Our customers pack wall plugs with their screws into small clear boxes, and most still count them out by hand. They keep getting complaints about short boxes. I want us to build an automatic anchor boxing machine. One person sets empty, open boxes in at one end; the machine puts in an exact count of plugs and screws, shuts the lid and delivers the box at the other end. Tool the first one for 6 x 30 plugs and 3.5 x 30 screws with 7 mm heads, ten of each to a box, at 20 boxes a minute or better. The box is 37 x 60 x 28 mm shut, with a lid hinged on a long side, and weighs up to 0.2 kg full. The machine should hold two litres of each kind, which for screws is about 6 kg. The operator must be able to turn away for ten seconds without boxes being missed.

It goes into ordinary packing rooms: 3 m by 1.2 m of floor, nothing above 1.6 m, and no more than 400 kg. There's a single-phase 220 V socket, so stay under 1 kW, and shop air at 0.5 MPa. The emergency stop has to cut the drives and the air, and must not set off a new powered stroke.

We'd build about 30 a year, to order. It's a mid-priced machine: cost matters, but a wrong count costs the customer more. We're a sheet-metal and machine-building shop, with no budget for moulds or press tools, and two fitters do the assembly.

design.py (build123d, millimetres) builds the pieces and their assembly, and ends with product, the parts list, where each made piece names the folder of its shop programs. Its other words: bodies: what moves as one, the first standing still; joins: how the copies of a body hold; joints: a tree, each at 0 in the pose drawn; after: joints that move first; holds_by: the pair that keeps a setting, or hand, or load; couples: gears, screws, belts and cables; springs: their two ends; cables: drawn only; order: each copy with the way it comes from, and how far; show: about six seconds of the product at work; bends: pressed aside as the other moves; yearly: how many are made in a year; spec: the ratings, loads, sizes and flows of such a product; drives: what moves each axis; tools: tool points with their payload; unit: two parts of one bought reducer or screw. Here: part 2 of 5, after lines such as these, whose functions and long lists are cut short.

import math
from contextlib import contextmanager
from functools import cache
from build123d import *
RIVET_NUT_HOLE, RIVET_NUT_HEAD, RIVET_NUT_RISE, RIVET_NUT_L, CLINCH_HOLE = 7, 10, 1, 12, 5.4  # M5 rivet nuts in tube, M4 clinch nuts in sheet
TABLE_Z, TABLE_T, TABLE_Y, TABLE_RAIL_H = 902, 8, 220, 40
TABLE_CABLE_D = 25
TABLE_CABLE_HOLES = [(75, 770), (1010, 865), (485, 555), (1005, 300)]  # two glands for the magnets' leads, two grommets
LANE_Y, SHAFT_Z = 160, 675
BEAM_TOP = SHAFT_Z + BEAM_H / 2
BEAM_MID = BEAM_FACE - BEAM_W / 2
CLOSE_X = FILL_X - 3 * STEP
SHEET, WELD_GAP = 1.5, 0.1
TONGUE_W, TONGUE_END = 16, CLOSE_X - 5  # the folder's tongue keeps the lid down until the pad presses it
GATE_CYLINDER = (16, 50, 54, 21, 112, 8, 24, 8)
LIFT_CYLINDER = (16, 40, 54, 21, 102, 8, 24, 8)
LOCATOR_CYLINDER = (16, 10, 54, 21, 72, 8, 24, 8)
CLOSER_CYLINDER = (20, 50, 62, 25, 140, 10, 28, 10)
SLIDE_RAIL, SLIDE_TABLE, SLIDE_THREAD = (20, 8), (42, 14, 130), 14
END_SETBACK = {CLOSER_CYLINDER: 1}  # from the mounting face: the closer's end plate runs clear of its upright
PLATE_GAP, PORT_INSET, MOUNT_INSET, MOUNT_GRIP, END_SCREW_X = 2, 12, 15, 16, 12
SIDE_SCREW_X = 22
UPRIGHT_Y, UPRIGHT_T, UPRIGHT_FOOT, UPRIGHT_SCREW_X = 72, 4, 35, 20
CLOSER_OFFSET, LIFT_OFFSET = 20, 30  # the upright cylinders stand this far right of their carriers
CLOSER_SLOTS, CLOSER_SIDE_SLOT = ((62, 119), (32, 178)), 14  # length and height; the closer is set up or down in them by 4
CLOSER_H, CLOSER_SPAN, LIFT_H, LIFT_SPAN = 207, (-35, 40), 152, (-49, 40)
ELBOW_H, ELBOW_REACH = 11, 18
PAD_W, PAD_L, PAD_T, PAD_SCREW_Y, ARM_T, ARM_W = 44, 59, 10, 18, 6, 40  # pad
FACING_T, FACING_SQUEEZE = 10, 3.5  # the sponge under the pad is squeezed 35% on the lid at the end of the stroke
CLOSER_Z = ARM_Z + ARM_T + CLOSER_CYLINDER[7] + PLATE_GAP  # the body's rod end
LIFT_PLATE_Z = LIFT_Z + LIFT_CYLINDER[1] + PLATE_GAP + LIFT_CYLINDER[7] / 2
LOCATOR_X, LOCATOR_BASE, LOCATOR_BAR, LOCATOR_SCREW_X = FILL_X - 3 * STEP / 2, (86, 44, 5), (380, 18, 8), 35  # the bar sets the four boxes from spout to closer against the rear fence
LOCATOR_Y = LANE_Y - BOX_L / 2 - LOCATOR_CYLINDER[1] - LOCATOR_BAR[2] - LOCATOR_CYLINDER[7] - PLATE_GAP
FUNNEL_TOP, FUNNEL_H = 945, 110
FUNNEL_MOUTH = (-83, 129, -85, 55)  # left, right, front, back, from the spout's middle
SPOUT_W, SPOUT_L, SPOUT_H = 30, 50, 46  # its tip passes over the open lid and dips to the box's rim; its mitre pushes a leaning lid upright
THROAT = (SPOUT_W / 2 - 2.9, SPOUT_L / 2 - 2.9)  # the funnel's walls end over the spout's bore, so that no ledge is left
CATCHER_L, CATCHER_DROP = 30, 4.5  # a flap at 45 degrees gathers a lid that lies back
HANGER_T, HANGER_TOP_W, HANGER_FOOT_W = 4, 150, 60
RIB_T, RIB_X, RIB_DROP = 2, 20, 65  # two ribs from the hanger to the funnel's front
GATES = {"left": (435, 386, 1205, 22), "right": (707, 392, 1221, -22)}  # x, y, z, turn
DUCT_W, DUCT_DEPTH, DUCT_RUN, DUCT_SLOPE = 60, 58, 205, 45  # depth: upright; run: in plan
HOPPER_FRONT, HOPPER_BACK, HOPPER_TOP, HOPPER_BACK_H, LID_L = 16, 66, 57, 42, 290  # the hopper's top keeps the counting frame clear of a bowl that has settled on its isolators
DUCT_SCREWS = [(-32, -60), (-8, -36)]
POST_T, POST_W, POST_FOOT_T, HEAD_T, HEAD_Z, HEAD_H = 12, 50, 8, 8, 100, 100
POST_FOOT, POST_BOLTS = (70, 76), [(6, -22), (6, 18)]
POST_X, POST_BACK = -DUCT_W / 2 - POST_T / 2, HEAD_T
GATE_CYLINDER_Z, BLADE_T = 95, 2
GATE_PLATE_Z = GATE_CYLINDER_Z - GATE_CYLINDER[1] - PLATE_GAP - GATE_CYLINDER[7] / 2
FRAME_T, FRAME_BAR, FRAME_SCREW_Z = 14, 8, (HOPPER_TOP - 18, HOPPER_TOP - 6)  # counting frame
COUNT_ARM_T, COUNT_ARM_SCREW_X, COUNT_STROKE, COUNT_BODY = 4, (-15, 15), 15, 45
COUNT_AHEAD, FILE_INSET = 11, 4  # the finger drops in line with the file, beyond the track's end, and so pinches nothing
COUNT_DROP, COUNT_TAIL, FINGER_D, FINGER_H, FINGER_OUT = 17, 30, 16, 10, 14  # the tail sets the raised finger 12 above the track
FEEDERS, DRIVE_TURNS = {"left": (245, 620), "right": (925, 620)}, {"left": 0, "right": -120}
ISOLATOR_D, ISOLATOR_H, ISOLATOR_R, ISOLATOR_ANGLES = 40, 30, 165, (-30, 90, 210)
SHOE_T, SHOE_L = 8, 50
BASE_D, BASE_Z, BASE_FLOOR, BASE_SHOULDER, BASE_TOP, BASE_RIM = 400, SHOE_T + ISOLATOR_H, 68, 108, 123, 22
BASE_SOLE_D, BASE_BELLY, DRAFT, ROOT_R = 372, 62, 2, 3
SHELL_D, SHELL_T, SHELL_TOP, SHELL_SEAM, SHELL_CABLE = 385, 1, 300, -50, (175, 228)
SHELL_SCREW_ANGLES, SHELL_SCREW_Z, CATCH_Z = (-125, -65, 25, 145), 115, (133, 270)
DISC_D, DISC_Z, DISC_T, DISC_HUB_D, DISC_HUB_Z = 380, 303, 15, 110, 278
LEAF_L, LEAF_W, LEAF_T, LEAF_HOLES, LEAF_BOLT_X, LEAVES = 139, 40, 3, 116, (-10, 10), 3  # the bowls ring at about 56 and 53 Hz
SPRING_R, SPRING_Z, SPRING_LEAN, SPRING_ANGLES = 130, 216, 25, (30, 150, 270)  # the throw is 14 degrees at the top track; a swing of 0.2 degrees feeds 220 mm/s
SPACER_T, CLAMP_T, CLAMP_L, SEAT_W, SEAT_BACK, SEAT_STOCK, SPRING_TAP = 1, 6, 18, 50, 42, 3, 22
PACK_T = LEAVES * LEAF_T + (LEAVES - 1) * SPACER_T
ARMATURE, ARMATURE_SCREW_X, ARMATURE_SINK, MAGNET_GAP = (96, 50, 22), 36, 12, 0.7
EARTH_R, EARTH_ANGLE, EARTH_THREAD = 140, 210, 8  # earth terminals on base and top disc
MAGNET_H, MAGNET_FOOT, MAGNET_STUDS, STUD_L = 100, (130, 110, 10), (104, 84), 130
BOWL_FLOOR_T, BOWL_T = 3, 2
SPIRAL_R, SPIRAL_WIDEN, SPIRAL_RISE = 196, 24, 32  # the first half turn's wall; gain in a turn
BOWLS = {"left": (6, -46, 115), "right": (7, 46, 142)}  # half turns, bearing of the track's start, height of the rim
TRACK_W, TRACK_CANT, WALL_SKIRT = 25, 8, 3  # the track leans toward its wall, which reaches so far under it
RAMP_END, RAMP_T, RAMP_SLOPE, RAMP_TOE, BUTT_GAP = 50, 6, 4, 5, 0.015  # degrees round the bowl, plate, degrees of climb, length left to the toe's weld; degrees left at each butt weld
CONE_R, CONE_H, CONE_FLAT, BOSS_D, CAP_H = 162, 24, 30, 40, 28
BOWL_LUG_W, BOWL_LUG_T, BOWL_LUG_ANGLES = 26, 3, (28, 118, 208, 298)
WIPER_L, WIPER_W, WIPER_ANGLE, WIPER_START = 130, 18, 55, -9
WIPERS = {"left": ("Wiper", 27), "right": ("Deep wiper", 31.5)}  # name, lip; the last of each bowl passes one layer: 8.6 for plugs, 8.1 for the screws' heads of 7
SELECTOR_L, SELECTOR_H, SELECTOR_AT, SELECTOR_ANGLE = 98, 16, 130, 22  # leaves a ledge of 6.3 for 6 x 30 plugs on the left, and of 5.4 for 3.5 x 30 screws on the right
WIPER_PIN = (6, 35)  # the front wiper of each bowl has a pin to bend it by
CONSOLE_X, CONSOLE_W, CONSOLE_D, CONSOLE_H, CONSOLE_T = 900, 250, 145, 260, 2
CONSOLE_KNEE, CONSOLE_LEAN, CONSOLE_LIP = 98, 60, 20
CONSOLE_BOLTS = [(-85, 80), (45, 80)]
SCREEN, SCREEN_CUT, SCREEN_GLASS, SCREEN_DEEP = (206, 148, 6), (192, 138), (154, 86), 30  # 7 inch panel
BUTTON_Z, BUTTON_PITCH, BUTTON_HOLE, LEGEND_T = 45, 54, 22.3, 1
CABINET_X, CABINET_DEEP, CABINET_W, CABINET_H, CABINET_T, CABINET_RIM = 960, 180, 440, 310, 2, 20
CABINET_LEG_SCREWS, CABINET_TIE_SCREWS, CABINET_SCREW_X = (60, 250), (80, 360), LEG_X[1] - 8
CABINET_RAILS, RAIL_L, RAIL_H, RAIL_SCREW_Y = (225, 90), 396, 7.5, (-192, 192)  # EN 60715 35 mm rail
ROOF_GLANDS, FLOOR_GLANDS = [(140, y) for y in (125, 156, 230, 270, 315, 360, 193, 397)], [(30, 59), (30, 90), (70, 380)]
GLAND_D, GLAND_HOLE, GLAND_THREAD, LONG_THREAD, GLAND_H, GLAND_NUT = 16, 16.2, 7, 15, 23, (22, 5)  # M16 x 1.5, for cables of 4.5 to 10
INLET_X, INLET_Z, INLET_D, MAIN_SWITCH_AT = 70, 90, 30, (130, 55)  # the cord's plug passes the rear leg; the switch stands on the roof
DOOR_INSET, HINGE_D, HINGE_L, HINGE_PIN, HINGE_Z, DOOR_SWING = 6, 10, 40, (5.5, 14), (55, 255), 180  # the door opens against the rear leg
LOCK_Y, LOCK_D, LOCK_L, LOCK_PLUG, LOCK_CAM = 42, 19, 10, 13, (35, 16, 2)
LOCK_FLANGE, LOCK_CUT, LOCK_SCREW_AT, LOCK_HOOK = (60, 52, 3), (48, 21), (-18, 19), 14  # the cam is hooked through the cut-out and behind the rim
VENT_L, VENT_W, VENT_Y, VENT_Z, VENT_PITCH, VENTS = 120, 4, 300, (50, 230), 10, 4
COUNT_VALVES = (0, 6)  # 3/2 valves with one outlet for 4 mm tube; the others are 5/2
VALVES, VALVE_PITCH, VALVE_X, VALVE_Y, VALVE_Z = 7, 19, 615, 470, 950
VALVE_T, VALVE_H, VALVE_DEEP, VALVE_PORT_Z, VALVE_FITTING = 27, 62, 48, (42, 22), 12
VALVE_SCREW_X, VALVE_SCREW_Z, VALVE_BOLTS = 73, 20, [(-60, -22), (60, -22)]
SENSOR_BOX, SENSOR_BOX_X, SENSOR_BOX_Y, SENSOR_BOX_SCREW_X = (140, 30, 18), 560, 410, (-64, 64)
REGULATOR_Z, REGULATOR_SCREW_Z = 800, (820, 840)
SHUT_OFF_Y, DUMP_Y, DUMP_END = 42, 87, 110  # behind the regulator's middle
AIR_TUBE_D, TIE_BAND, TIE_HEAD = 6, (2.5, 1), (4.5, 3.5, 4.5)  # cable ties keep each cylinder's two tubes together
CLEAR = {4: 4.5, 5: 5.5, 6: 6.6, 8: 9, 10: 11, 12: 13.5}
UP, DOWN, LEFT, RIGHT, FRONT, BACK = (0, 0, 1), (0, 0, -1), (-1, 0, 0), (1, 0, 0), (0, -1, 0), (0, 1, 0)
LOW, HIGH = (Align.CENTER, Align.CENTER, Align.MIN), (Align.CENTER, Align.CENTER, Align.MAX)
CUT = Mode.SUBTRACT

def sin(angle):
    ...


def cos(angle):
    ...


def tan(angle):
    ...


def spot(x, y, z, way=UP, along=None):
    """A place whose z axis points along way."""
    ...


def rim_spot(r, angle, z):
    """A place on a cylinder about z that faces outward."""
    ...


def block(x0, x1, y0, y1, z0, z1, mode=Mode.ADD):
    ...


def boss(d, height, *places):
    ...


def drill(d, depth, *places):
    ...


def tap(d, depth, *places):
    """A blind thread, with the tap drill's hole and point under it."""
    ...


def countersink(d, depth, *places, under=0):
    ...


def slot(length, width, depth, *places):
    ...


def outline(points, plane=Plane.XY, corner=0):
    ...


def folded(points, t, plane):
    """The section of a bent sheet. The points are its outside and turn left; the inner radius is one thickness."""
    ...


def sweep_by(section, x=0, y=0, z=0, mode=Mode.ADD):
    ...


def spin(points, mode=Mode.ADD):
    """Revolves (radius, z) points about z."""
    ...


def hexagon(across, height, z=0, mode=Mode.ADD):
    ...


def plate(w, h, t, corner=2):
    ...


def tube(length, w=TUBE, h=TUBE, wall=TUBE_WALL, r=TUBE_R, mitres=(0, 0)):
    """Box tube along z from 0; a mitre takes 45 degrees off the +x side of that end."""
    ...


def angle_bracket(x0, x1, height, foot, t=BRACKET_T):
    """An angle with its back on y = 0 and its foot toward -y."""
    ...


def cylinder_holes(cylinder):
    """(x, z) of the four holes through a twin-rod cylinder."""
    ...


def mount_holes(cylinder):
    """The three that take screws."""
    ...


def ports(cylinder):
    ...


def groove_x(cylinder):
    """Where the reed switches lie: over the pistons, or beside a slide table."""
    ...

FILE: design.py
def make_cylinder_body(cylinder):
    """The mounting face is y = 0, the rods come out at z = 0 toward +z."""
    bore, stroke, w, t, length, rod, pitch, _ = cylinder
    rods = [Pos(x, -t / 2) for x in (-pitch / 2, pitch / 2)]
    with BuildPart() as part:
        block(-w / 2, w / 2, -t, 0, -length, 0)
        chamfer(part.edges().filter_by(Axis.Z), 1)
        for x in (-groove_x(cylinder), groove_x(cylinder)):
            block(x - 2, x + 2, -t, 2 - t, -length, 0, CUT)  # grooves for reed switches
        drill(rod + 0.1, 35, *rods)
        drill(bore, stroke + 10, *[Pos(0, 0, -35) * place for place in rods])
        drill(bore - 2, 2, *[place * spot(0, 0, -length, DOWN) for place in rods])  # end plugs
        if cylinder == CLOSER_CYLINDER:
            block(-SLIDE_RAIL[0] / 2, SLIDE_RAIL[0] / 2, -t - SLIDE_RAIL[1], -t, -length, 0)
            tap(4, SLIDE_THREAD, *[spot(x, 0, z, BACK) for x, z in cylinder_holes(cylinder)])
        else:
            holes = [spot(x, -t, z, FRONT) for x, z in cylinder_holes(cylinder)]
            drill(CLEAR[4], t, *holes)
            drill(7.4, t - MOUNT_GRIP, *holes)
        drill(5, 5, *ports(cylinder))
    return part.part


def make_cylinder_rods(cylinder):
    """Pistons, rods and end plate, as they stand when drawn in."""
    bore, stroke, w, t, _, rod, pitch, end = cylinder
    with BuildPart() as part:
        block(0.5 - w / 2, w / 2 - 0.5, -t, -END_SETBACK.get(cylinder, 0), PLATE_GAP, PLATE_GAP + end)
        for x in (-pitch / 2, pitch / 2):
            boss(rod, stroke + 35 + PLATE_GAP, (x, -t / 2, -stroke - 35))
            boss(bore - 0.1, 10, (x, -t / 2, -stroke - 45))
        if cylinder == CLOSER_CYLINDER:
            block(-SLIDE_TABLE[0] / 2, SLIDE_TABLE[0] / 2, -t - SLIDE_TABLE[1], -t, -SLIDE_TABLE[2], PLATE_GAP + end)
            block(-SLIDE_TABLE[0] / 2, SLIDE_TABLE[0] / 2, -t - 1, -t, -SLIDE_TABLE[2], PLATE_GAP, CUT)
            block(-SLIDE_RAIL[0] / 2 - 0.03, SLIDE_RAIL[0] / 2 + 0.03, -t - SLIDE_RAIL[1] - 0.03, -t, -SLIDE_TABLE[2], PLATE_GAP, CUT)
        drill(4, end, *[(x, -t / 2, PLATE_GAP + end) for x in (-END_SCREW_X, END_SCREW_X)])
        drill(4, t, *[spot(x, 0, PLATE_GAP + end / 2, BACK) for x in (-SIDE_SCREW_X, SIDE_SCREW_X)])
    return part.part


def make_reed_switch():
    with BuildPart() as part:
        block(-2, 2, -2, 2, -22, 0)
    return part.part


def make_throttle_elbow():
    with BuildPart() as part:  # the tube goes in from +x
        boss(5, 4, (0, 0, -4))
        hexagon(8, 4)
        boss(10, 12, (0, 0, 4))
        boss(6, 4, (0, 0, 16))  # throttle knob
        boss(11, ELBOW_REACH, spot(0, 0, ELBOW_H, RIGHT))
        drill(6.2, 12, spot(ELBOW_REACH, 0, ELBOW_H, RIGHT))
    return part.part


UPRIGHT_BACK = UPRIGHT_Y + UPRIGHT_T
UPRIGHT_SCREWS = [(x, LANE_Y - BEAM_MID - UPRIGHT_BACK, UPRIGHT_T) for x in (-UPRIGHT_SCREW_X, UPRIGHT_SCREW_X)]


def make_closer_upright():
    with BuildPart() as part:
        angle_bracket(*CLOSER_SPAN, CLOSER_H, UPRIGHT_FOOT, UPRIGHT_T)
        drill(CLEAR[6], UPRIGHT_T, *UPRIGHT_SCREWS)
        slot(CLOSER_SIDE_SLOT, CLEAR[4], UPRIGHT_T, *[spot(x, 0, CLOSER_Z - BEAM_TOP - z, BACK, UP) for x, z in mount_holes(CLOSER_CYLINDER)[1:]])
        for length, z in CLOSER_SLOTS:
            slot(length, CLEAR[4], UPRIGHT_T, spot(0, 0, z, BACK, UP))
    return part.part


def make_lift_upright():
    with BuildPart() as part:
        angle_bracket(*LIFT_SPAN, LIFT_H, UPRIGHT_FOOT, UPRIGHT_T)
        drill(CLEAR[6], UPRIGHT_T, *UPRIGHT_SCREWS)
        drill(4, UPRIGHT_T, *[spot(x, 0, LIFT_H + z, BACK) for x, z in mount_holes(LIFT_CYLINDER)])
    return part.part


def make_closer_arm():
    w, x, y = ARM_W / 2, -CLOSER_OFFSET, LANE_Y - UPRIGHT_BACK
    with BuildPart() as part:  # x and y from the cylinder's mounting face
        sweep_by(outline([(-w, 1), (w, 1), (w, 30), (x + w, y - 30), (x + w, y + 30), (x - w, y + 30), (x - w, y - 30), (-w, 30)], corner=3), z=ARM_T)
        drill(CLEAR[4], ARM_T, *[(dx, CLOSER_CYLINDER[3] / 2, ARM_T) for dx in (-END_SCREW_X, END_SCREW_X)])
        drill(CLEAR[5], ARM_T, *[(x, y + dy, ARM_T) for dy in (-PAD_SCREW_Y, PAD_SCREW_Y)])
    return part.part


def make_pad_facing():
    with BuildPart() as part:
        plate(PAD_W, PAD_L, FACING_T, 4)
        block(TONGUE_END - CLOSE_X - 3, PAD_W, -TONGUE_W / 2 - 2, TONGUE_W / 2 + 2, 0, FACING_T, CUT)  # room for the folder's tongue
    return part.part


def make_closing_pad():
    with BuildPart() as part:
        plate(PAD_W, PAD_L, PAD_T, 4)
        drill(5, PAD_T, *[(0, y, PAD_T) for y in (-PAD_SCREW_Y, PAD_SCREW_Y)])
    return part.part


def make_locator_base():
    w, deep, t = LOCATOR_BASE
    with BuildPart() as part:  # centred on the beam
        plate(w, deep, t)
        drill(CLEAR[6], t, *[(x, 0, t) for x in (-LOCATOR_SCREW_X, LOCATOR_SCREW_X)])
        drill(4, t, *[(x, y + LOCATOR_Y - LANE_Y + BEAM_MID, t) for x, y in mount_holes(LOCATOR_CYLINDER)])
    return part.part


def make_locator_bar():
    with BuildPart() as part:
        plate(*LOCATOR_BAR)
        countersink(4, LOCATOR_BAR[2], *[(x, 0, LOCATOR_BAR[2]) for x in (-END_SCREW_X, END_SCREW_X)])
    return part.part


def funnel_wall(k):
    """The inner face of wall k, counted round from the front. It ends where its outer edge stands on the spout."""
    (x0, x1, y0, y1), (w, l) = FUNNEL_MOUTH, THROAT
    throat = [Vector(x, y) for x, y in ((-w, -l), (w, -l), (w, l), (-w, l))]
    mouth = [Vector(x, y, FUNNEL_H) for x, y in ((x0, y0), (x1, y0), (x1, y1), (x0, y1))]
    flare = math.atan2((-y0 - l, x1 - w, y1 - l, -x0 - w)[k], FUNNEL_H)
    foot = [low + (high - low) * (SHEET * math.sin(flare) + WELD_GAP) / FUNNEL_H for low, high in zip(throat, mouth)]
    return Face(Wire.make_polygon([foot[k], foot[(k + 1) % 4], mouth[(k + 1) % 4], mouth[k]]))


FUNNEL_WALLS = ("front", "right", "back", "left")


def make_funnel_wall(which):
    with BuildPart() as part:
        extrude(funnel_wall(FUNNEL_WALLS.index(which)), amount=SHEET)
    return part.part


def make_spout():
    with BuildPart() as part:  # the mitre takes its -x side off
        tube(SPOUT_H, SPOUT_W, SPOUT_L, SHEET, 2)
        split(bisect_by=Plane((0, 0, SPOUT_W / 2), z_dir=(1, 0, 1)))
    return part.part


def make_lid_catcher():
    with BuildPart() as part:
        plate(CATCHER_L, SPOUT_L, SHEET)
    return part.part


def make_funnel_hanger():
    front, top = -LIFT_CYLINDER[3] - HANGER_T, FUNNEL_TOP + HANGER_T + WELD_GAP - LIFT_PLATE_Z
    rim, wide, narrow = LANE_Y + FUNNEL_MOUTH[2] - UPRIGHT_Y + 1, HANGER_TOP_W / 2, HANGER_FOOT_W / 2
    with BuildPart() as part:  # from the middle of the end plate's back
        sweep_by(folded([(rim, top), (front, top), (front, -6)], HANGER_T, Plane.YZ.offset(-wide)), x=HANGER_TOP_W)
        sweep_by(outline([(-narrow, -6), (narrow, -6), (wide, top - 10), (wide, top), (-wide, top), (-wide, top - 10)], Plane.XZ.offset(-front)), y=rim - front, mode=Mode.INTERSECT)
        drill(CLEAR[4], HANGER_T, *[spot(x, front, 0, FRONT) for x in (-SIDE_SCREW_X, SIDE_SCREW_X)])
    return part.part


def make_funnel_rib():
    front, foot, top = -LIFT_CYLINDER[3] + WELD_GAP, LIFT_CYLINDER[7] / 2 + WELD_GAP, FUNNEL_TOP - LIFT_PLATE_Z
    flare = math.degrees(math.atan2(-FUNNEL_MOUTH[2] - THROAT[1], FUNNEL_H))
    wall = lambda drop: (LANE_Y + FUNNEL_MOUTH[2] - UPRIGHT_Y + drop * tan(flare) - (SHEET + WELD_GAP) / cos(flare), top - drop)
    with BuildPart() as part:  # from the middle of the end plate's back
        sweep_by(outline([(front, foot), (2 * UPRIGHT_T, foot), wall(RIB_DROP), wall(1), (front + HANGER_T, top - 1), (front, top - 1 - HANGER_T)], Plane.YZ.offset(-RIB_T / 2)), x=RIB_T)
    return part.part


# ======== Gate stations
DUCT_PLANE = Plane((0, 0, -DUCT_DEPTH), x_dir=RIGHT, z_dir=(0, -cos(DUCT_SLOPE), -sin(DUCT_SLOPE)))  # across the duct; y is out of its floor


def make_duct():
    w, rise, toe = DUCT_W / 2, tan(DUCT_SLOPE), 5
    low, high = (-DUCT_RUN, -DUCT_RUN * rise - DUCT_DEPTH), (HOPPER_BACK + toe * sin(DUCT_SLOPE), (HOPPER_BACK + toe * sin(DUCT_SLOPE)) * rise - DUCT_DEPTH)
    square = lambda p: (p[0] - toe * sin(DUCT_SLOPE), p[1] + toe * cos(DUCT_SLOPE))  # the floor's ends are square to it
    side = [low, high, square(high), (HOPPER_BACK, HOPPER_TOP), (HOPPER_FRONT, HOPPER_TOP), (HOPPER_FRONT, HOPPER_FRONT * rise), (square(low)[0], square(low)[0] * rise), square(low)]
    with BuildPart() as part:
        extrude(folded([(-w, 100), (-w, 0), (w, 0), (w, 100)], SHEET, DUCT_PLANE), amount=2 * DUCT_RUN, both=True)
        sweep_by(outline(side, Plane.YZ.offset(-w)), x=DUCT_W, mode=Mode.INTERSECT)
        drill(CLINCH_HOLE, SHEET, *[spot(-w, y, z, LEFT) for y, z in DUCT_SCREWS])
    return part.part


def make_duct_lid():
    with BuildPart() as part:
        plate(DUCT_W, LID_L, SHEET, 1)
    return part.part


def make_hopper_back():
    with BuildPart() as part:
        plate(DUCT_W, HOPPER_BACK_H, SHEET, 1)
    return part.part


def make_gate_post(side):
    drop, front, top = GATES[side][2] - TABLE_Z - POST_FOOT_T, POST_BACK - POST_W, HEAD_Z + HEAD_H
    with BuildPart() as part:
        sweep_by(outline([(front, -drop), (POST_BACK, -drop), (POST_BACK, top), (-POST_BACK, top), (-POST_BACK, 0), (front, -45)], Plane.YZ.offset(POST_X - POST_T / 2)), x=POST_T)
        drill(CLEAR[4], POST_T, *[spot(POST_X - POST_T / 2, y, z, LEFT) for y, z in DUCT_SCREWS])
        tap(4, 10, *[spot(POST_X, POST_BACK, z, BACK) for z in FRAME_SCREW_Z])
    return part.part


def make_post_foot():
    with BuildPart() as part:
        x0, y0 = POST_X - 16, POST_BACK - POST_W - 4
        sweep_by(outline([(x0, y0), (x0 + POST_FOOT[0], y0), (x0 + POST_FOOT[0], y0 + POST_FOOT[1]), (x0, y0 + POST_FOOT[1])], corner=4), z=POST_FOOT_T)
        drill(CLEAR[6], POST_FOOT_T, *[(x, y, POST_FOOT_T) for x, y in POST_BOLTS])
    return part.part


def make_head_plate():
    with BuildPart() as part:
        block(-DUCT_W / 2, DUCT_W / 2, 0, HEAD_T, HEAD_Z, HEAD_Z + HEAD_H)
        drill(4, HEAD_T, *[spot(x, 0, GATE_CYLINDER_Z - z, FRONT) for x, z in mount_holes(GATE_CYLINDER)])
        tap(4, 10, *[(x, HEAD_T / 2, HEAD_Z + HEAD_H) for x in COUNT_ARM_SCREW_X])
    return part.part


def make_gate_blade():
    w, low, top = DUCT_W / 2 - SHEET - 0.5, BLADE_T + 3 - DUCT_DEPTH, GATE_PLATE_Z + 6
    with BuildPart() as part:
        sweep_by(outline([(-w, low), (w, low), (w, top), (-w, top)], Plane.XZ, 3), y=BLADE_T)
        drill(CLEAR[4], BLADE_T, *[spot(x, 0, GATE_PLATE_Z, FRONT) for x in (-SIDE_SCREW_X, SIDE_SCREW_X)])
    return part.part


def make_counting_frame():
    w, z = DUCT_W / 2 - SHEET, HOPPER_TOP + 0.5
    with BuildPart() as part:
        block(-w - FRAME_BAR, w + FRAME_BAR, POST_BACK, HOPPER_BACK + FRAME_BAR, z, z + FRAME_T - 1)
        block(-w, w, HOPPER_FRONT, HOPPER_BACK, z, z + FRAME_T, CUT)
        block(POST_X - 8, -DUCT_W / 2 - 0.3, POST_BACK, POST_BACK + 8, FRAME_SCREW_Z[0] - 6, z + FRAME_T - 1)
        drill(CLEAR[4], 8, *[spot(POST_X, POST_BACK + 8, z, BACK) for z in FRAME_SCREW_Z])
    return part.part


def gate_place(side):
    x, y, z, turn = GATES[side]
    return Pos(x, y, z) * Rot(0, 0, turn)


def count_gate_at(side):
    """(x, y) in the gate station of the finger, which stands in line with the file."""
    halves, start, _ = BOWLS[side]
    end = Pos(*FEEDERS[side]) * Rot(0, 0, start - 180 * halves) * Pos(wall_r(halves - 1) + SPIRAL_WIDEN / 4 - FILE_INSET, -COUNT_AHEAD)
    p = (gate_place(side).inverse() * end).position
    return round(p.X), round(p.Y)


def make_count_arm(side):
    x, y = count_gate_at(side)
    with BuildPart() as part:
        sweep_by(outline([(-24, 0.5), (24, 0.5), (24, 12), (x + 14, y + 14), (x - 14, y + 14), (-24, 12)], corner=3), z=COUNT_ARM_T)
        drill(CLEAR[4], COUNT_ARM_T, *[(dx, HEAD_T / 2, COUNT_ARM_T) for dx in COUNT_ARM_SCREW_X])
        drill(12.5, COUNT_ARM_T, (x, y, COUNT_ARM_T))
    return part.part


def make_count_cylinder():
    with BuildPart() as part:  # its threaded tail stands on z = 0
        spin([(2.55, -COUNT_BODY), (8, -COUNT_BODY), (8, 0), (6, 0), (6, COUNT_TAIL), (0, COUNT_TAIL), (0, -10), (6, -10), (6, -15 - COUNT_STROKE), (2.55, -15 - COUNT_STROKE)])
        boss(8, 16, spot(0, 0, -5, RIGHT))  # push-in port
        drill(4.2, 8, spot(16, 0, -5, RIGHT))
    return part.part


def make_count_finger():
    tip = -COUNT_BODY - FINGER_OUT
    with BuildPart() as part:
        spin([(0, tip), (FINGER_D / 2, tip), (FINGER_D / 2, tip + FINGER_H), (2.5, tip + FINGER_H), (2.5, -15), (5.95, -15), (5.95, -10), (0, -10)])
    return part.part


# ======== Feeder drives
PACK_PLACE = Pos(SPRING_R, 0, SPRING_Z) * Rot(-SPRING_LEAN, 0, 0)  # z along the leaves, y through them
PACKS = [Rot(0, 0, angle) * PACK_PLACE for angle in SPRING_ANGLES]


def spring_lug(end, root, stock=0):
    """The lug that carries a spring pack: end is -1 on the base and 1 on the top disc, root the height that it grows from."""
    seat = lambda out, u: (PACK_PLACE * Pos(0, -end * (PACK_T / 2 - out), end * u)).position
    tip, ledge = seat(stock, (LEAF_HOLES - CLAMP_L) / 2), LEAF_L / 2 + 3
    knee = seat(SEAT_STOCK, ledge)
    toe = Vector(0, knee.Y + end * abs(root - knee.Z) * tan(DRAFT), root)
    face = [tip, knee, toe] if stock else [tip, seat(0, ledge), knee, toe]
    top = seat(0, (LEAF_HOLES - CLAMP_L) / 2)
    back, lean = top.Y - end * SEAT_BACK, abs(root - top.Z) * tan(DRAFT)
    side = [(top.Y, top.Z)] * bool(stock) + [(p.Y, p.Z) for p in face] + [(back - end * lean, root), (back, top.Z)]
    w, over = SEAT_W / 2, top.Z - 5 * end
    front = [(SPRING_R - w - lean, root), (SPRING_R + w + lean, root), (SPRING_R + w, over), (SPRING_R - w, over)]
    with BuildPart() as lug:
        sweep_by(outline(side, Plane.YZ), x=BASE_D)
        extrude(outline(front, Plane.XZ), amount=BASE_D, both=True, mode=Mode.INTERSECT)
    return lug.part


def lug_roots(part, z):
    return part.edges().filter_by(GeomType.LINE).filter_by(lambda edge: abs(edge.center().Z - z) < 0.01 and abs(edge.tangent_at().Z) < 0.01)


def spring_seats(end, out=0):
    """The middles of the three packs' ends, facing away from their seats and so far out from them."""
    return [pack * spot(0, end * (out - PACK_T / 2), end * LEAF_HOLES / 2, (0, end, 0), RIGHT) for pack in PACKS]


def spring_screws(end, out=0):
    return [seat * Pos(x, 0) for seat in spring_seats(end, out) for x in LEAF_BOLT_X]


EARTH_PLACES = [Rot(0, 0, EARTH_ANGLE) * spot(EARTH_R, 0, z, way, RIGHT) for z, way in ((BASE_FLOOR, UP), (DISC_Z, DOWN))]
MAGNET_STUD_PLACES = [Pos(x * MAGNET_STUDS[0] / 2, y * MAGNET_STUDS[1] / 2) for x in (-1, 1) for y in (-1, 1)]


def base_casting(stock=0):
    """The base before its holes; with stock on the faces that are machined, it is the foundry's pattern."""
    r, seat, inner = BASE_D / 2, SHELL_D / 2 - SHELL_T - 0.1 + stock, BASE_D / 2 - BASE_RIM - 4
    lean, sole = lambda h: h * tan(DRAFT), BASE_SOLE_D / 2 - stock * (BASE_D - BASE_SOLE_D) / 2 / (BASE_BELLY - BASE_Z)
    with BuildPart() as part:
        spin([(0, BASE_Z - stock), (sole, BASE_Z - stock), (r, BASE_BELLY), (r - lean(BASE_SHOULDER + stock - BASE_BELLY), BASE_SHOULDER + stock), (seat + lean(15) * bool(stock), BASE_SHOULDER + stock),
              (seat, BASE_TOP), (inner + 4, BASE_TOP), (inner + 4 - lean(BASE_TOP - BASE_FLOOR - 6), BASE_FLOOR + 6), (inner - 4, BASE_FLOOR), (0, BASE_FLOOR)])
        if stock:  # the pattern's corner under the cover's seat, which the lathe takes out
            fillet(part.edges().filter_by(GeomType.CIRCLE).filter_by_position(Axis.Z, BASE_SHOULDER + stock, BASE_SHOULDER + stock).sort_by(SortBy.RADIUS)[0], ROOT_R - 0.5)
        with PolarLocations(0, 3, SPRING_ANGLES[0]):
            add(spring_lug(-1, BASE_FLOOR - 1, stock))
        fillet(lug_roots(part, BASE_FLOOR), ROOT_R)
    return part.part


def make_feeder_base():
    with BuildPart() as part:
        add(base_casting())
        tap(8, SPRING_TAP, *spring_screws(-1))
        tap(10, 18, *[Pos(0, 0, BASE_FLOOR) * place for place in MAGNET_STUD_PLACES])
        tap(8, 16, *[spot(ISOLATOR_R * cos(a), ISOLATOR_R * sin(a), BASE_Z, DOWN) for a in ISOLATOR_ANGLES])
        tap(5, EARTH_THREAD + 1, EARTH_PLACES[0])
        drill(5, 20, *[rim_spot(SHELL_D / 2 - SHELL_T, a, SHELL_SCREW_Z) for a in SHELL_SCREW_ANGLES])
    return part.part


def disc_casting(stock=0):
    r, top, hub = DISC_D / 2 + stock, DISC_Z + DISC_T + stock, DISC_HUB_D / 2
    neck = hub + (DISC_Z - 6 - DISC_HUB_Z) * tan(2 * DRAFT)
    with BuildPart() as part:
        spin([(0, top), (r + bool(stock), top), (r, DISC_Z), (neck + 6, DISC_Z), (neck, DISC_Z - 6), (hub - stock * tan(2 * DRAFT), DISC_HUB_Z - stock), (0, DISC_HUB_Z - stock)])
        with PolarLocations(0, 3, SPRING_ANGLES[0]):
            add(spring_lug(1, DISC_Z + 1, stock))
        fillet(lug_roots(part, DISC_Z), ROOT_R)
    return part.part


def make_top_disc():
    with BuildPart() as part:
        add(disc_casting())
        tap(8, SPRING_TAP, *spring_screws(1))
        tap(12, 27, (0, 0, DISC_Z + DISC_T))
        tap(8, 18, *[spot(x, 0, DISC_HUB_Z, DOWN) for x in (-ARMATURE_SCREW_X, ARMATURE_SCREW_X)])
        tap(5, EARTH_THREAD + 1, EARTH_PLACES[1])
        tap(6, 12, *[rim_spot(DISC_D / 2, a, DISC_Z + DISC_T / 2) for a in BOWL_LUG_ANGLES])
    return part.part


def make_leaf_spring():
    with BuildPart() as part:
        plate(LEAF_W, LEAF_L, LEAF_T)
        drill(8.5, LEAF_T, *[(x, y, LEAF_T) for x in LEAF_BOLT_X for y in (-LEAF_HOLES / 2, LEAF_HOLES / 2)])
    return part.part


def make_spring_pad(t):
    """A spacer between two leaves, or the clamp over them."""
    with BuildPart() as part:
        plate(LEAF_W, CLAMP_L, t)
        drill(8.5, t, *[(x, 0, t) for x in LEAF_BOLT_X])
    return part.part


def make_magnet():
    with BuildPart() as part:
        plate(*MAGNET_FOOT)
        drill(CLEAR[10], MAGNET_FOOT[2], *[Pos(0, 0, MAGNET_FOOT[2]) * place for place in MAGNET_STUD_PLACES])
        Box(ARMATURE[0], ARMATURE[1], MAGNET_H, align=LOW)  # E core
        with Locations((-24, 0, 40), (24, 0, 40)):
            Box(16, ARMATURE[1], MAGNET_H, align=LOW, mode=CUT)
        block(-31, 31, -40, 40, 42, MAGNET_H - 6)  # potted coil
    return part.part


def make_armature():
    with BuildPart() as part:
        Box(*ARMATURE, align=HIGH)
        screws = [spot(x, 0, -ARMATURE[2], DOWN) for x in (-ARMATURE_SCREW_X, ARMATURE_SCREW_X)]
        drill(CLEAR[8], ARMATURE[2], *screws)
        drill(15, ARMATURE_SINK, *screws)
    return part.part


def ring(r0, r1, start, end):
    """A part of a flat ring, counter-clockwise from start to end."""
    point = lambda r, a: (r * cos(a), r * sin(a))
    with BuildSketch() as shape:
        with BuildLine():
            for r in (r0, r1):
                ThreePointArc(point(r, start), point(r, (start + end) / 2), point(r, end))
            for a in (start, end):
                Line(point(r0, a), point(r1, a))
        make_face()
    return shape.sketch


def make_drive_cover():
    r = SHELL_D / 2
    with BuildPart() as part:
        extrude(Pos(0, 0, BASE_SHOULDER) * ring(r - SHELL_T, r, SHELL_SEAM + 0.2, SHELL_SEAM + 359.8), amount=SHELL_TOP - BASE_SHOULDER, dir=UP)
        drill(CLEAR[5], 3, *[rim_spot(r + 1, a, SHELL_SCREW_Z) for a in SHELL_SCREW_ANGLES])
        drill(GLAND_HOLE, 3, rim_spot(r + 1, *SHELL_CABLE))
    return part.part


def make_cover_catch():
    r = SHELL_D / 2
    with BuildPart() as part:  # across the cover's seam, round the feeder's axis; lever and keeper as one
        extrude(ring(r, r + 1.5, -8, 8), amount=7, both=True)
        block(r + 1, r + 8, -22, 4, -5, 5)
        boss(6, 14, (r + 3.5, 16, -7))
    return part.part


def make_isolator_shoe():
    with BuildPart() as part:
        with BuildSketch():
            with Locations((SHOE_L / 2, 0)):
                SlotCenterToCenter(SHOE_L, ISOLATOR_D)
        extrude(amount=SHOE_T)
        countersink(8, SHOE_T, spot(0, 0, 0, DOWN))
        drill(CLEAR[8], SHOE_T, (SHOE_L, 0, SHOE_T))
    return part.part


def make_isolator_plate(stud):
    with BuildPart() as part:  # with a stud toward -z, or with a threaded bush in the rubber
        boss(ISOLATOR_D - 0.6, 2, (0, 0, 0))
        if stud:
            boss(8, 13, (0, 0, -13))
        else:
            boss(12.5, 11, (0, 0, 0))
            drill(8, 10, spot(0, 0, 0, DOWN))
    return part.part


def make_isolator_rubber():
    with BuildPart() as part:
        spin([(0, 11), (6.25, 11), (6.25, 2), (ISOLATOR_D / 2, 2), (ISOLATOR_D / 2, ISOLATOR_H - 2), (0, ISOLATOR_H - 2)])
    return part.part


# ======== Bowls: a clockwise spiral of half turns about two centres. Each runs from +x through -y; z is from the floor's top
def wall_r(k):
    return SPIRAL_R + k * SPIRAL_WIDEN / 2


def half_turn_place(k):
    return Rot(0, 0, 180 * k) * Pos(-SPIRAL_WIDEN / 4, 0)


def climb(angle):
    return SPIRAL_RISE * angle / 360

def track_z(k, angle=0, inward=0):
    """The top of the track, so many degrees along half turn k and so far in from its wall. It starts on the floor at the ramp's end."""
    return BOWL_T + WELD_GAP + climb(180 * k + angle - RAMP_END) + inward * tan(TRACK_CANT)


def track_section(k):
    """(radius, z) round the flat bar at the start of half turn k."""
    corners = ((0, 0), (TRACK_W, 0), (TRACK_W, BOWL_T), (0, BOWL_T))
    return [(wall_r(k) - 2 * WELD_GAP - u * cos(TRACK_CANT) - v * sin(TRACK_CANT), track_z(k) + u * sin(TRACK_CANT) - v * cos(TRACK_CANT)) for u, v in corners]


def wind(points, start, end, mode=Mode.ADD):
    """Sweeps (radius, z) points up the spiral, from one angle to another."""
    place = Rot(0, 0, -start) * Pos(0, 0, climb(start))
    path = Edge.make_helix(SPIRAL_RISE, climb(end - start), points[0][0], center=(0, 0, points[0][1]), lefthand=True)
    sweep(place * outline(points, Plane.XZ), path=place * path, is_frenet=True, mode=mode)


def make_bowl_track(k):
    with BuildPart() as part:
        wind(track_section(k), BUTT_GAP + RAMP_END * (k == 0), 180 - BUTT_GAP)
    return part.part


def make_bowl_ramp():
    """Leads from the floor on +x to just above the first track. The weld along its toe is ground to the slope."""
    with BuildPart() as part:
        extrude(ring(wall_r(-2), wall_r(0) - WELD_GAP, -RAMP_END, 0), amount=RAMP_T, dir=UP)
        split(bisect_by=Plane((0, 0, 0), z_dir=(0, sin(RAMP_SLOPE), cos(RAMP_SLOPE))), keep=Keep.BOTTOM)
        split(bisect_by=Plane.XZ.offset(RAMP_TOE))
    return part.part


def make_bowl_wall(k, rim=0):
    """Is the wall of track k and carries the track of the next turn, or ends at the rim. The lowest four stand on the floor."""
    r, top = wall_r(k), track_z(k + 2, 0, SPIRAL_WIDEN - BOWL_T) - BOWL_T / cos(TRACK_CANT) - WELD_GAP
    band = lambda low, high: [(r - BOWL_T, low), (r + 2 * BOWL_T, low), (r + 2 * BOWL_T, high), (r - BOWL_T, high)]
    with BuildPart() as part:
        extrude(ring(r, r + BOWL_T, 180 + BUTT_GAP, 360 - BUTT_GAP - RAMP_END * (k == -2)), amount=rim or top + SPIRAL_RISE, dir=UP)
        if k > 1:
            wind(band(-SPIRAL_RISE, track_z(k) - WALL_SKIRT), -2, 182, CUT)
        if not rim:
            wind(band(top, top + 2 * SPIRAL_RISE), -2, 182, CUT)
    return part.part


def make_bowl_rim(side, half):
    """The first or second half of the top turn's wall."""
    return make_bowl_wall(BOWLS[side][0] - 3 + half, BOWLS[side][2])


def make_bowl_floor():
    with BuildPart() as part:
        for k in (0, 1):
            with BuildSketch() as half:
                Circle(wall_r(k) + BOWL_T)
                split(bisect_by=Plane.XZ)
            extrude(half_turn_place(k) * half.sketch, amount=BOWL_FLOOR_T, dir=DOWN)
        drill(CLEAR[12], BOWL_FLOOR_T, (0, 0, 0))
    return part.part


CONE_SLOPE = math.degrees(math.atan2(CONE_H, CONE_R - CONE_FLAT))


def make_bowl_cone():
    knee = CONE_FLAT + SHEET * tan(CONE_SLOPE / 2)
    with BuildPart() as part:  # the underside of its flat top is z = 0; z points down into the cone
        spin([(CLEAR[12] / 2, 0), (CONE_FLAT, 0), (CONE_R, CONE_H), (CONE_R + SHEET * sin(CONE_SLOPE), CONE_H - SHEET * cos(CONE_SLOPE)), (knee, -SHEET), (CLEAR[12] / 2, -SHEET)])
    return part.part


BOSS_OUTSIDE = [(BOSS_D / 2, 0), (BOSS_D / 2, CONE_H - 0.5), (BOSS_D / 2 - 0.5, CONE_H)]
CAP_OUTSIDE = [(BOSS_D / 2, 0), (BOSS_D / 2, 4), (13, CAP_H)]


def make_bowl_boss(outside):
    """The boss under the cone, or the cap over it."""
    with BuildPart() as part:
        spin([(CLEAR[12] / 2, 0), *outside, (CLEAR[12] / 2, outside[-1][1])])
    return part.part


def make_bowl_lug():
    with BuildPart() as part:
        plate(BOWL_LUG_W, DISC_T, BOWL_LUG_T, 1)
        drill(CLEAR[6], BOWL_LUG_T, (0, 0, BOWL_LUG_T))
    return part.part


def make_wiper_pin():
    with BuildPart() as part:
        boss(*WIPER_PIN, (0, 0, 0))
    return part.part


def make_wiper(side):
    with BuildPart() as part:  # its top lies on the rim at x = 0; the lip starts at the wall and sweeps off what rides on other pieces
        sweep_by(folded([(WIPER_W / 2, BOWL_T), (-WIPER_W / 2, BOWL_T), (-WIPER_W / 2, -WIPERS[side][1])], BOWL_T, Plane.YZ.offset(WIPER_START)), x=WIPER_L)
        block(WIPER_START, -BOWL_T, -WIPER_W, WIPER_W, -2 * BOWL_T, BOWL_T, CUT)
    return part.part


def selector_foot(s):
    """How far the track has risen under the selector's face, so far along it."""
    r = wall_r(BOWLS["right"][0] - 1)
    x, y = r - s * sin(SELECTOR_ANGLE), s * cos(SELECTOR_ANGLE)
    return climb(math.degrees(math.atan2(y, x))) + (r - math.hypot(x, y)) * tan(TRACK_CANT) + WELD_GAP


def make_track_selector():
    """Stands on the track, its leading end ground to lie flush on the wall. What runs abreast of the first file falls back a turn."""
    with BuildPart() as part:  # the file runs along z = 0 toward +x; y is up
        with BuildSketch():
            with BuildLine():
                foot = ThreePointArc(*[(s, selector_foot(s)) for s in (0, SELECTOR_L / 2, SELECTOR_L)])
                Polyline(foot @ 1, (SELECTOR_L, SELECTOR_H), (0, SELECTOR_H), foot @ 0)
            make_face()
        extrude(amount=BOWL_T, dir=DOWN)
        split(bisect_by=Plane((0, 0, 0), z_dir=(sin(SELECTOR_ANGLE), 0, cos(SELECTOR_ANGLE))))
    return part.part


# ======== Console: x from its middle, y from its front, z from the table
CONSOLE_SIDE = [(CONSOLE_D, CONSOLE_H), (CONSOLE_LEAN, CONSOLE_H), (0, CONSOLE_KNEE), (0, 0)]
CONSOLE_HALF = CONSOLE_W / 2 - CONSOLE_T
SCREEN_PLACE = spot(0, CONSOLE_LEAN / 2, (CONSOLE_KNEE + CONSOLE_H) / 2, (0, CONSOLE_KNEE - CONSOLE_H, CONSOLE_LEAN), RIGHT)
SCREEN_CLIPS = [Rot(0, 0, turn) * Pos(SCREEN_CUT[0] / 2 - 0.5, y) for turn in (0, 180) for y in (-45, 45)]
SCREEN_SCREWS = [clip * spot(-8, 0, -SCREEN_DEEP, DOWN) for clip in SCREEN_CLIPS]
BUTTON_PLACES = [spot((k - 1.5) * BUTTON_PITCH, 0, BUTTON_Z, FRONT, RIGHT) for k in range(4)]
CONSOLE_BACK_SCREWS = [spot(x, CONSOLE_D, z, BACK) for z in (13, CONSOLE_H - 13) for x in (-100, 100)]


def make_console_face():
    with BuildPart() as part:
        sweep_by(folded([(CONSOLE_D, CONSOLE_H - CONSOLE_LIP), *CONSOLE_SIDE], CONSOLE_T, Plane.YZ.offset(-CONSOLE_HALF)), x=2 * CONSOLE_HALF)
        with Locations(SCREEN_PLACE):
            Box(*SCREEN_CUT, CONSOLE_T, align=HIGH, mode=CUT)
        drill(BUTTON_HOLE, CONSOLE_T, *BUTTON_PLACES)
        drill(CLINCH_HOLE, CONSOLE_T, *CONSOLE_BACK_SCREWS[2:])
    return part.part


def make_console_floor():
    with BuildPart() as part:
        sweep_by(folded([(CONSOLE_T, 0), (CONSOLE_D, 0), (CONSOLE_D, CONSOLE_LIP)], CONSOLE_T, Plane.YZ.offset(-CONSOLE_HALF)), x=2 * CONSOLE_HALF)
        drill(CLEAR[5], CONSOLE_T, *[(x, y, CONSOLE_T) for x, y in CONSOLE_BOLTS])
        drill(TABLE_CABLE_D, CONSOLE_T, (TABLE_CABLE_HOLES[-1][0] - CONSOLE_X - CONSOLE_W / 2, TABLE_CABLE_HOLES[-1][1] - TABLE_Y, CONSOLE_T))
        drill(CLINCH_HOLE, CONSOLE_T, *CONSOLE_BACK_SCREWS[:2])
    return part.part


def make_console_side():
    with BuildPart() as part:
        sweep_by(outline([*CONSOLE_SIDE, (CONSOLE_D, 0)], Plane.YZ, 2 * CONSOLE_T), x=CONSOLE_T)
    return part.part


def make_console_back():
    with BuildPart() as part:
        sweep_by(outline([(-CONSOLE_HALF, 4), (CONSOLE_HALF, 4), (CONSOLE_HALF, CONSOLE_H - 4), (-CONSOLE_HALF, CONSOLE_H - 4)], Plane.XZ.offset(-CONSOLE_D), 3), y=CONSOLE_T)
        drill(CLEAR[4], CONSOLE_T, *[Pos(0, CONSOLE_T) * place for place in CONSOLE_BACK_SCREWS])
    return part.part


def make_touch_screen():
    with BuildPart() as part:
        plate(*SCREEN, 4)
        block(0.5 - SCREEN_CUT[0] / 2, SCREEN_CUT[0] / 2 - 0.5, 0.5 - SCREEN_CUT[1] / 2, SCREEN_CUT[1] / 2 - 0.5, -SCREEN_DEEP, 0)
        drill(4, 8, *SCREEN_SCREWS)
        with Locations((0, 0, SCREEN[2])):
            Box(*SCREEN_GLASS, 3, align=HIGH, mode=CUT)
    return part.part


def make_screen_glass():
    with BuildPart() as part:
        Box(*SCREEN_GLASS, 2, align=LOW)
    return part.part


def make_screen_clip():
    with BuildPart() as part:
        block(1, 9, -8, 8, -SCREEN_DEEP, -CONSOLE_T)
        block(-14, 9, -8, 8, -SCREEN_DEEP - 3, -SCREEN_DEEP)
        drill(CLEAR[4], 3, (-8, 0, -SCREEN_DEEP))
    return part.part


def make_operator(kind):
    """The front part of a 22 mm control, seated on z = 0."""
    with BuildPart() as part:
        spin([(0, -20), (11, -20), (11, 0), (14.5, 0), (14.5, 9), (13, 11), (0, 11)])
        if kind == "mushroom":
            spin([(0, 11), (10, 11), (10, 20), (20, 22), (20, 33), (16, 37), (0, 39)])
        elif kind == "isolator":
            boss(44, 14, (0, 0, 11))
            block(-4, 4, -22, 22, 25, 41)
            drill(7, 8, spot(4, 14, 32, RIGHT))  # for a padlock
        elif kind == "selector":
            with Locations(Pos(0, 0, 11) * Rot(0, 0, 45)):
                Box(7, 27, 15, align=LOW)
        else:
            boss(22, 2, (0, 0, 11))
    return part.part


def make_contact_block():
    with BuildPart() as part:  # with the ring nut that draws the operator to the panel
        boss(29, 20, (0, 0, -20))
        block(-15, 15, -19, 19, -45, -20)
        drill(22, 19, (0, 0, 0))
    return part.part


def make_legend_plate():
    with BuildPart() as part:
        sweep_by(outline([(-19, -16), (19, -16), (19, 38), (-19, 38)], corner=3), z=LEGEND_T)
        drill(BUTTON_HOLE, LEGEND_T, (0, 0, LEGEND_T))
    return part.part


# ======== Cabinet: x from its back wall, y from its front wall, z from its floor
SENSOR_PORTS = [spot((k - 4.5) * 12, -SENSOR_BOX[1] / 2, SENSOR_BOX[2] / 2, FRONT) for k in range(10)]
RAIL_NUTS = [spot(0, CABINET_W / 2 + y, z, LEFT) for y in RAIL_SCREW_Y for z in CABINET_RAILS]
MAIN_SWITCH, INLET = Pos(*MAIN_SWITCH_AT, CABINET_H), spot(INLET_X, CABINET_W, INLET_Z, BACK)
DOOR_LOCK = spot(CABINET_T, LOCK_Y, CABINET_H / 2, RIGHT, FRONT)
LOCK_SCREWS = [Pos(LOCK_SCREW_AT[0], side * LOCK_SCREW_AT[1]) for side in (-1, 1)]


def make_cabinet_shell():
    with BuildPart() as part:
        sweep_by(folded([(CABINET_DEEP, CABINET_W), (0, CABINET_W), (0, 0), (CABINET_DEEP, 0)], CABINET_T, Plane.XY.offset(CABINET_T)), z=CABINET_H - 2 * CABINET_T)
        drill(CLEAR[5], CABINET_T, *[spot(CABINET_SCREW_X - CABINET_X, 0, z, FRONT) for z in CABINET_LEG_SCREWS])
        drill(CLINCH_HOLE, CABINET_T, *RAIL_NUTS)
        drill(INLET_D + 0.3, CABINET_T, INLET)
    return part.part


def make_cabinet_end(roof):
    with BuildPart() as part:
        sweep_by(outline([(0, 0), (CABINET_DEEP, 0), (CABINET_DEEP, CABINET_W), (0, CABINET_W)], corner=2 * CABINET_T), z=CABINET_T)
        drill(GLAND_HOLE, CABINET_T, *[(x, y, CABINET_T) for x, y in (ROOF_GLANDS if roof else FLOOR_GLANDS)])
        if roof:
            drill(BUTTON_HOLE, CABINET_T, (*MAIN_SWITCH_AT, CABINET_T))
        else:
            drill(CLEAR[5], CABINET_T, *[(CABINET_SCREW_X - CABINET_X, y, CABINET_T) for y in CABINET_TIE_SCREWS])
    return part.part


def cabinet_panel(inset=0, mode=Mode.ADD):
    sweep_by(outline([(inset, inset), (CABINET_W - inset, inset), (CABINET_W - inset, CABINET_H - inset), (inset, CABINET_H - inset)], Plane.YZ, 2), x=CABINET_T, mode=mode)


def make_cabinet_rim():
    with BuildPart() as part:
        cabinet_panel()
        cabinet_panel(CABINET_RIM, CUT)
    return part.part


def make_cabinet_door():
    with BuildPart() as part:
        cabinet_panel(DOOR_INSET)
        with Locations(DOOR_LOCK):
            Box(*LOCK_CUT, CABINET_T, align=HIGH, mode=CUT)
        drill(CLINCH_HOLE, CABINET_T, *[DOOR_LOCK * place for place in LOCK_SCREWS])
        slot(VENT_L, VENT_W, CABINET_T, *[spot(CABINET_T, VENT_Y, z + k * VENT_PITCH, RIGHT, BACK) for z in VENT_Z for k in range(VENTS)])
    return part.part


def make_hinge_half(side):
    """The lower (-1) half of a weld-on hinge with its pin, or the upper (1) with its socket."""
    r, end, (pin, deep) = HINGE_D / 2, side * HINGE_L / 2, HINGE_PIN
    middle = [(0, deep + 1), (pin / 2 + 0.1, deep + 1), (pin / 2 + 0.1, 0)] if side > 0 else [(0, deep), (pin / 2 - 0.8, deep), (pin / 2, deep - 0.8), (pin / 2, 0)]
    with BuildPart() as part:
        spin([*middle, (r, 0), (r, end - side * 3), (r - 3, end), (0, end)])
        if side > 0:
            block(CABINET_T - r - WELD_GAP, 0, -HINGE_D, 1 - r, 1, end - 3)  # the lug that is welded on the door
        else:
            block(-r, 0, -3.5, 2, end + 3, -1)  # the lug that is welded on the rim
    return part.part


def make_door_lock():
    with BuildPart() as part:  # its flange lies on z = 0
        plate(*LOCK_FLANGE, 5)
        boss(LOCK_D, LOCK_L, (0, 0, -LOCK_L))
        drill(LOCK_PLUG + 0.1, LOCK_L + LOCK_FLANGE[2], (0, 0, LOCK_FLANGE[2]))
        drill(CLEAR[4], LOCK_FLANGE[2], *[Pos(0, 0, LOCK_FLANGE[2]) * place for place in LOCK_SCREWS])
    return part.part


def make_lock_cam():
    (reach, w, t), root, grip = LOCK_CAM, -LOCK_L - 0.1, -2 * CABINET_T
    with BuildPart() as part:  # the plug with its cranked cam, which lies behind the cabinet's rim
        sweep_by(outline([(-8, root), (15, root), (15, grip), (reach, grip), (reach, grip - t), (15 + t, grip - t), (15 + t, root - t), (-8, root - t)], Plane.XZ.offset(w / 2)), y=w)
        boss(LOCK_PLUG, LOCK_FLANGE[2] - root, (0, 0, root))
        block(-1, 1, -4, 4, -6, LOCK_FLANGE[2], CUT)  # keyway
    return part.part


def make_mounting_rail():
    hat = [(0, -13.5), (RAIL_H - 1, -13.5), (RAIL_H - 1, -17.5), (RAIL_H, -17.5), (RAIL_H, -12.5), (1, -12.5)]
    with BuildPart() as part:
        extrude(outline(hat + [(x, -z) for x, z in hat[::-1]], Plane.XZ), amount=RAIL_L / 2, both=True)
        drill(CLEAR[4], 1, *[spot(1, y, 0, RIGHT) for y in RAIL_SCREW_Y])
    return part.part


def make_rail_device(w, h, deep):
    """A control unit that clips over the rail's lips, with a step for its terminals at the top and bottom."""
    with BuildPart() as part:
        block(RAIL_H - 4, deep * 0.7, -w / 2, w / 2, -h / 2, h / 2)
        block(RAIL_H, deep, -w / 2, w / 2, 12 - h / 2, h / 2 - 12)
        block(0, RAIL_H, -w / 2, w / 2, -16.5, 16.5, CUT)
        block(RAIL_H - 1, RAIL_H, -w / 2, w / 2, -17.5, 17.5, CUT)
    return part.part


def make_mains_inlet():
    with BuildPart() as part:  # a three-pole panel plug, seated on z = 0
        spin([(0, -22), (INLET_D / 2, -22), (INLET_D / 2, 0), (19, 0), (19, 3), (15, 3), (15, 16), (12, 16), (12, 4), (0, 4)])
        with PolarLocations(6, 3):
            boss(3, 10, (0, 0, 4))
    return part.part


def make_earth_stud(thread=0):
    """Welded on, or screwed in by so much M5 thread."""
    with BuildPart() as part:
        spin([(0, 0), (6, 0), (6, 4), (3, 4), (3, 16), (0, 16)])  # foot, ring lugs and lock washer
        hexagon(10, 5, 4)
        if thread:
            boss(5, thread, (0, 0, -thread))
    return part.part


def make_cable_gland(length=GLAND_THREAD):
    with BuildPart() as part:  # seated on z = 0; its seal closes on the cable, and is drawn open
        spin([(0, -length), (GLAND_D / 2, -length), (GLAND_D / 2, 8), (9.5, 8), (9.5, GLAND_H - 4), (7, GLAND_H), (0, GLAND_H)])
        hexagon(19, 5.5)
        hexagon(19, 8, 8)
        drill(10, GLAND_H + length, (0, 0, GLAND_H))
    return part.part


def make_gland_nut():
    with BuildPart() as part:
        hexagon(*GLAND_NUT)
        drill(GLAND_D, GLAND_NUT[1], (0, 0, GLAND_NUT[1]))
    return part.part


def make_sensor_box():
    w, deep, h = SENSOR_BOX
    with BuildPart() as part:
        Box(w, deep, h, align=LOW)
        boss(9, 8, *SENSOR_PORTS, spot(0, deep / 2, h / 2, BACK))
        drill(CLEAR[4], h, *[(x, 0, h) for x in SENSOR_BOX_SCREW_X])
    return part.part


def make_grommet(hole, bore, wall):
    with BuildPart() as part:  # the wall lies under z = 0
        spin([(bore / 2, 2), (hole / 2 + 1.5, 2), (hole / 2 + 1.5, 0), (hole / 2, 0), (hole / 2, -wall), (hole / 2 + 1.5, -wall), (hole / 2 + 1.5, -wall - 2), (bore / 2, -wall - 2)])
    return part.part


# ======== Air
def valve_x(k):
    return (k - (VALVES - 1) / 2) * VALVE_PITCH


VALVE_OUTLETS = [[spot(valve_x(k), -VALVE_FITTING, z, FRONT) for z in VALVE_PORT_Z[:1 if k in COUNT_VALVES else 2]] for k in range(VALVES)]
VALVE_INLET = spot(-VALVE_SCREW_X - 7 - VALVE_FITTING, 38, 45, LEFT)
VALVE_SCREWS = [spot(x, VALVE_T, VALVE_SCREW_Z, FRONT) for x in (-VALVE_SCREW_X, VALVE_SCREW_X)]


def make_valve_bank():
    half, outlets = VALVE_SCREW_X + 7, [outlet for pair in VALVE_OUTLETS for outlet in pair]
    with BuildPart() as part:  # the valves' fronts are y = 0, the manifold lies behind them
        block(-half, half, VALVE_T, VALVE_DEEP, 0, VALVE_H)
        for k in range(VALVES):
            block(valve_x(k) - 9, valve_x(k) + 9, 0, VALVE_T, 0, VALVE_H)
        boss(12, VALVE_FITTING, *[mouth * Pos(0, 0, -VALVE_FITTING) for mouth in (*outlets, VALVE_INLET)])
        for k, mouths in enumerate(VALVE_OUTLETS):
            drill(4.2 if k in COUNT_VALVES else 6.2, 10, *mouths)
        drill(8.2, 10, VALVE_INLET)
        drill(CLEAR[4], VALVE_DEEP - VALVE_T, *VALVE_SCREWS)
    return part.part


def make_valve_coil():
    with BuildPart() as part:
        block(-9, 9, 0, VALVE_T, 0, 52)
        block(-8, 8, -20, 0, 14, 62)  # its plug
        boss(12, 8, (0, 14, 52))
        boss(7, 2, spot(0, 0, 7, FRONT))  # hand override
        boss(6, 1.5, spot(0, -20, 22, FRONT))  # lamp
    return part.part


def make_cable_tie():
    (w, t), inside = TIE_BAND, AIR_TUBE_D + 0.4
    with BuildPart() as part:  # round two tubes that run along z; its tail is cut off
        with BuildSketch():
            SlotCenterToCenter(AIR_TUBE_D, inside + 2 * t)
            SlotCenterToCenter(AIR_TUBE_D, inside, mode=CUT)
        extrude(amount=w / 2, both=True)
        with Locations((0, (inside + TIE_HEAD[1]) / 2, 0)):
            Box(*TIE_HEAD)
    return part.part


def make_valve_bracket():
    with BuildPart() as part:
        angle_bracket(-VALVE_SCREW_X - 10, VALVE_SCREW_X + 10, VALVE_Z - TABLE_Z + VALVE_H, 35, UPRIGHT_T)
        drill(CLEAR[6], UPRIGHT_T, *[(x, y, UPRIGHT_T) for x, y in VALVE_BOLTS])
        drill(4, UPRIGHT_T, *[spot(x, 0, VALVE_Z - TABLE_Z + VALVE_SCREW_Z, BACK) for x in (-VALVE_SCREW_X, VALVE_SCREW_X)])
    return part.part


def make_regulator():
    with BuildPart() as part:  # its bracket lies on x = 0
        block(-2, 0, -18, 18, -20, 48)
        block(-42, -2, -20, 20, -35, 10)
        boss(30, 14, spot(-42, 0, -12, LEFT))  # gauge
        drill(8.2, 10, spot(-22, -20, -12, FRONT), spot(-22, 20, -12, BACK))
        drill(CLEAR[5], 2, *[spot(-2, 0, z - REGULATOR_Z, LEFT) for z in REGULATOR_SCREW_Z])
    return part.part


DUMP_OUTLET = spot(-22, DUMP_END, -12, BACK)


def make_dump_valve():
    with BuildPart() as part:  # the shut-off and the soft-start dump valve, ganged behind the regulator
        block(-42, -2, 20, DUMP_END, -35, 10)
        boss(28, 24, (-22, SHUT_OFF_Y, 10))
        drill(7, 28, spot(-36, SHUT_OFF_Y, 26, LEFT))  # for a padlock
        block(-33, -11, DUMP_Y - 13, DUMP_Y + 13, 10, 48)  # coil
        boss(14, 28, *[spot(-22, y, -35, DOWN) for y in (SHUT_OFF_Y, DUMP_Y)])  # silencers
        drill(8.2, 10, DUMP_OUTLET, spot(-22, 20, -12, FRONT))
    return part.part


def make_filter_bowl():
    with BuildPart() as part:
        spin([(0, 0), (16, 0), (16, -25), (10, -34), (4, -34), (4, -46), (0, -46)])
    return part.part


# ======== Standard parts
def make_sleeve(bore, outside, length):
    """A washer, a spacer or a bearing's ring."""
    with BuildPart() as part:
        boss(outside, length, (0, 0, 0))
        drill(bore, length, (0, 0, length))
    return part.part
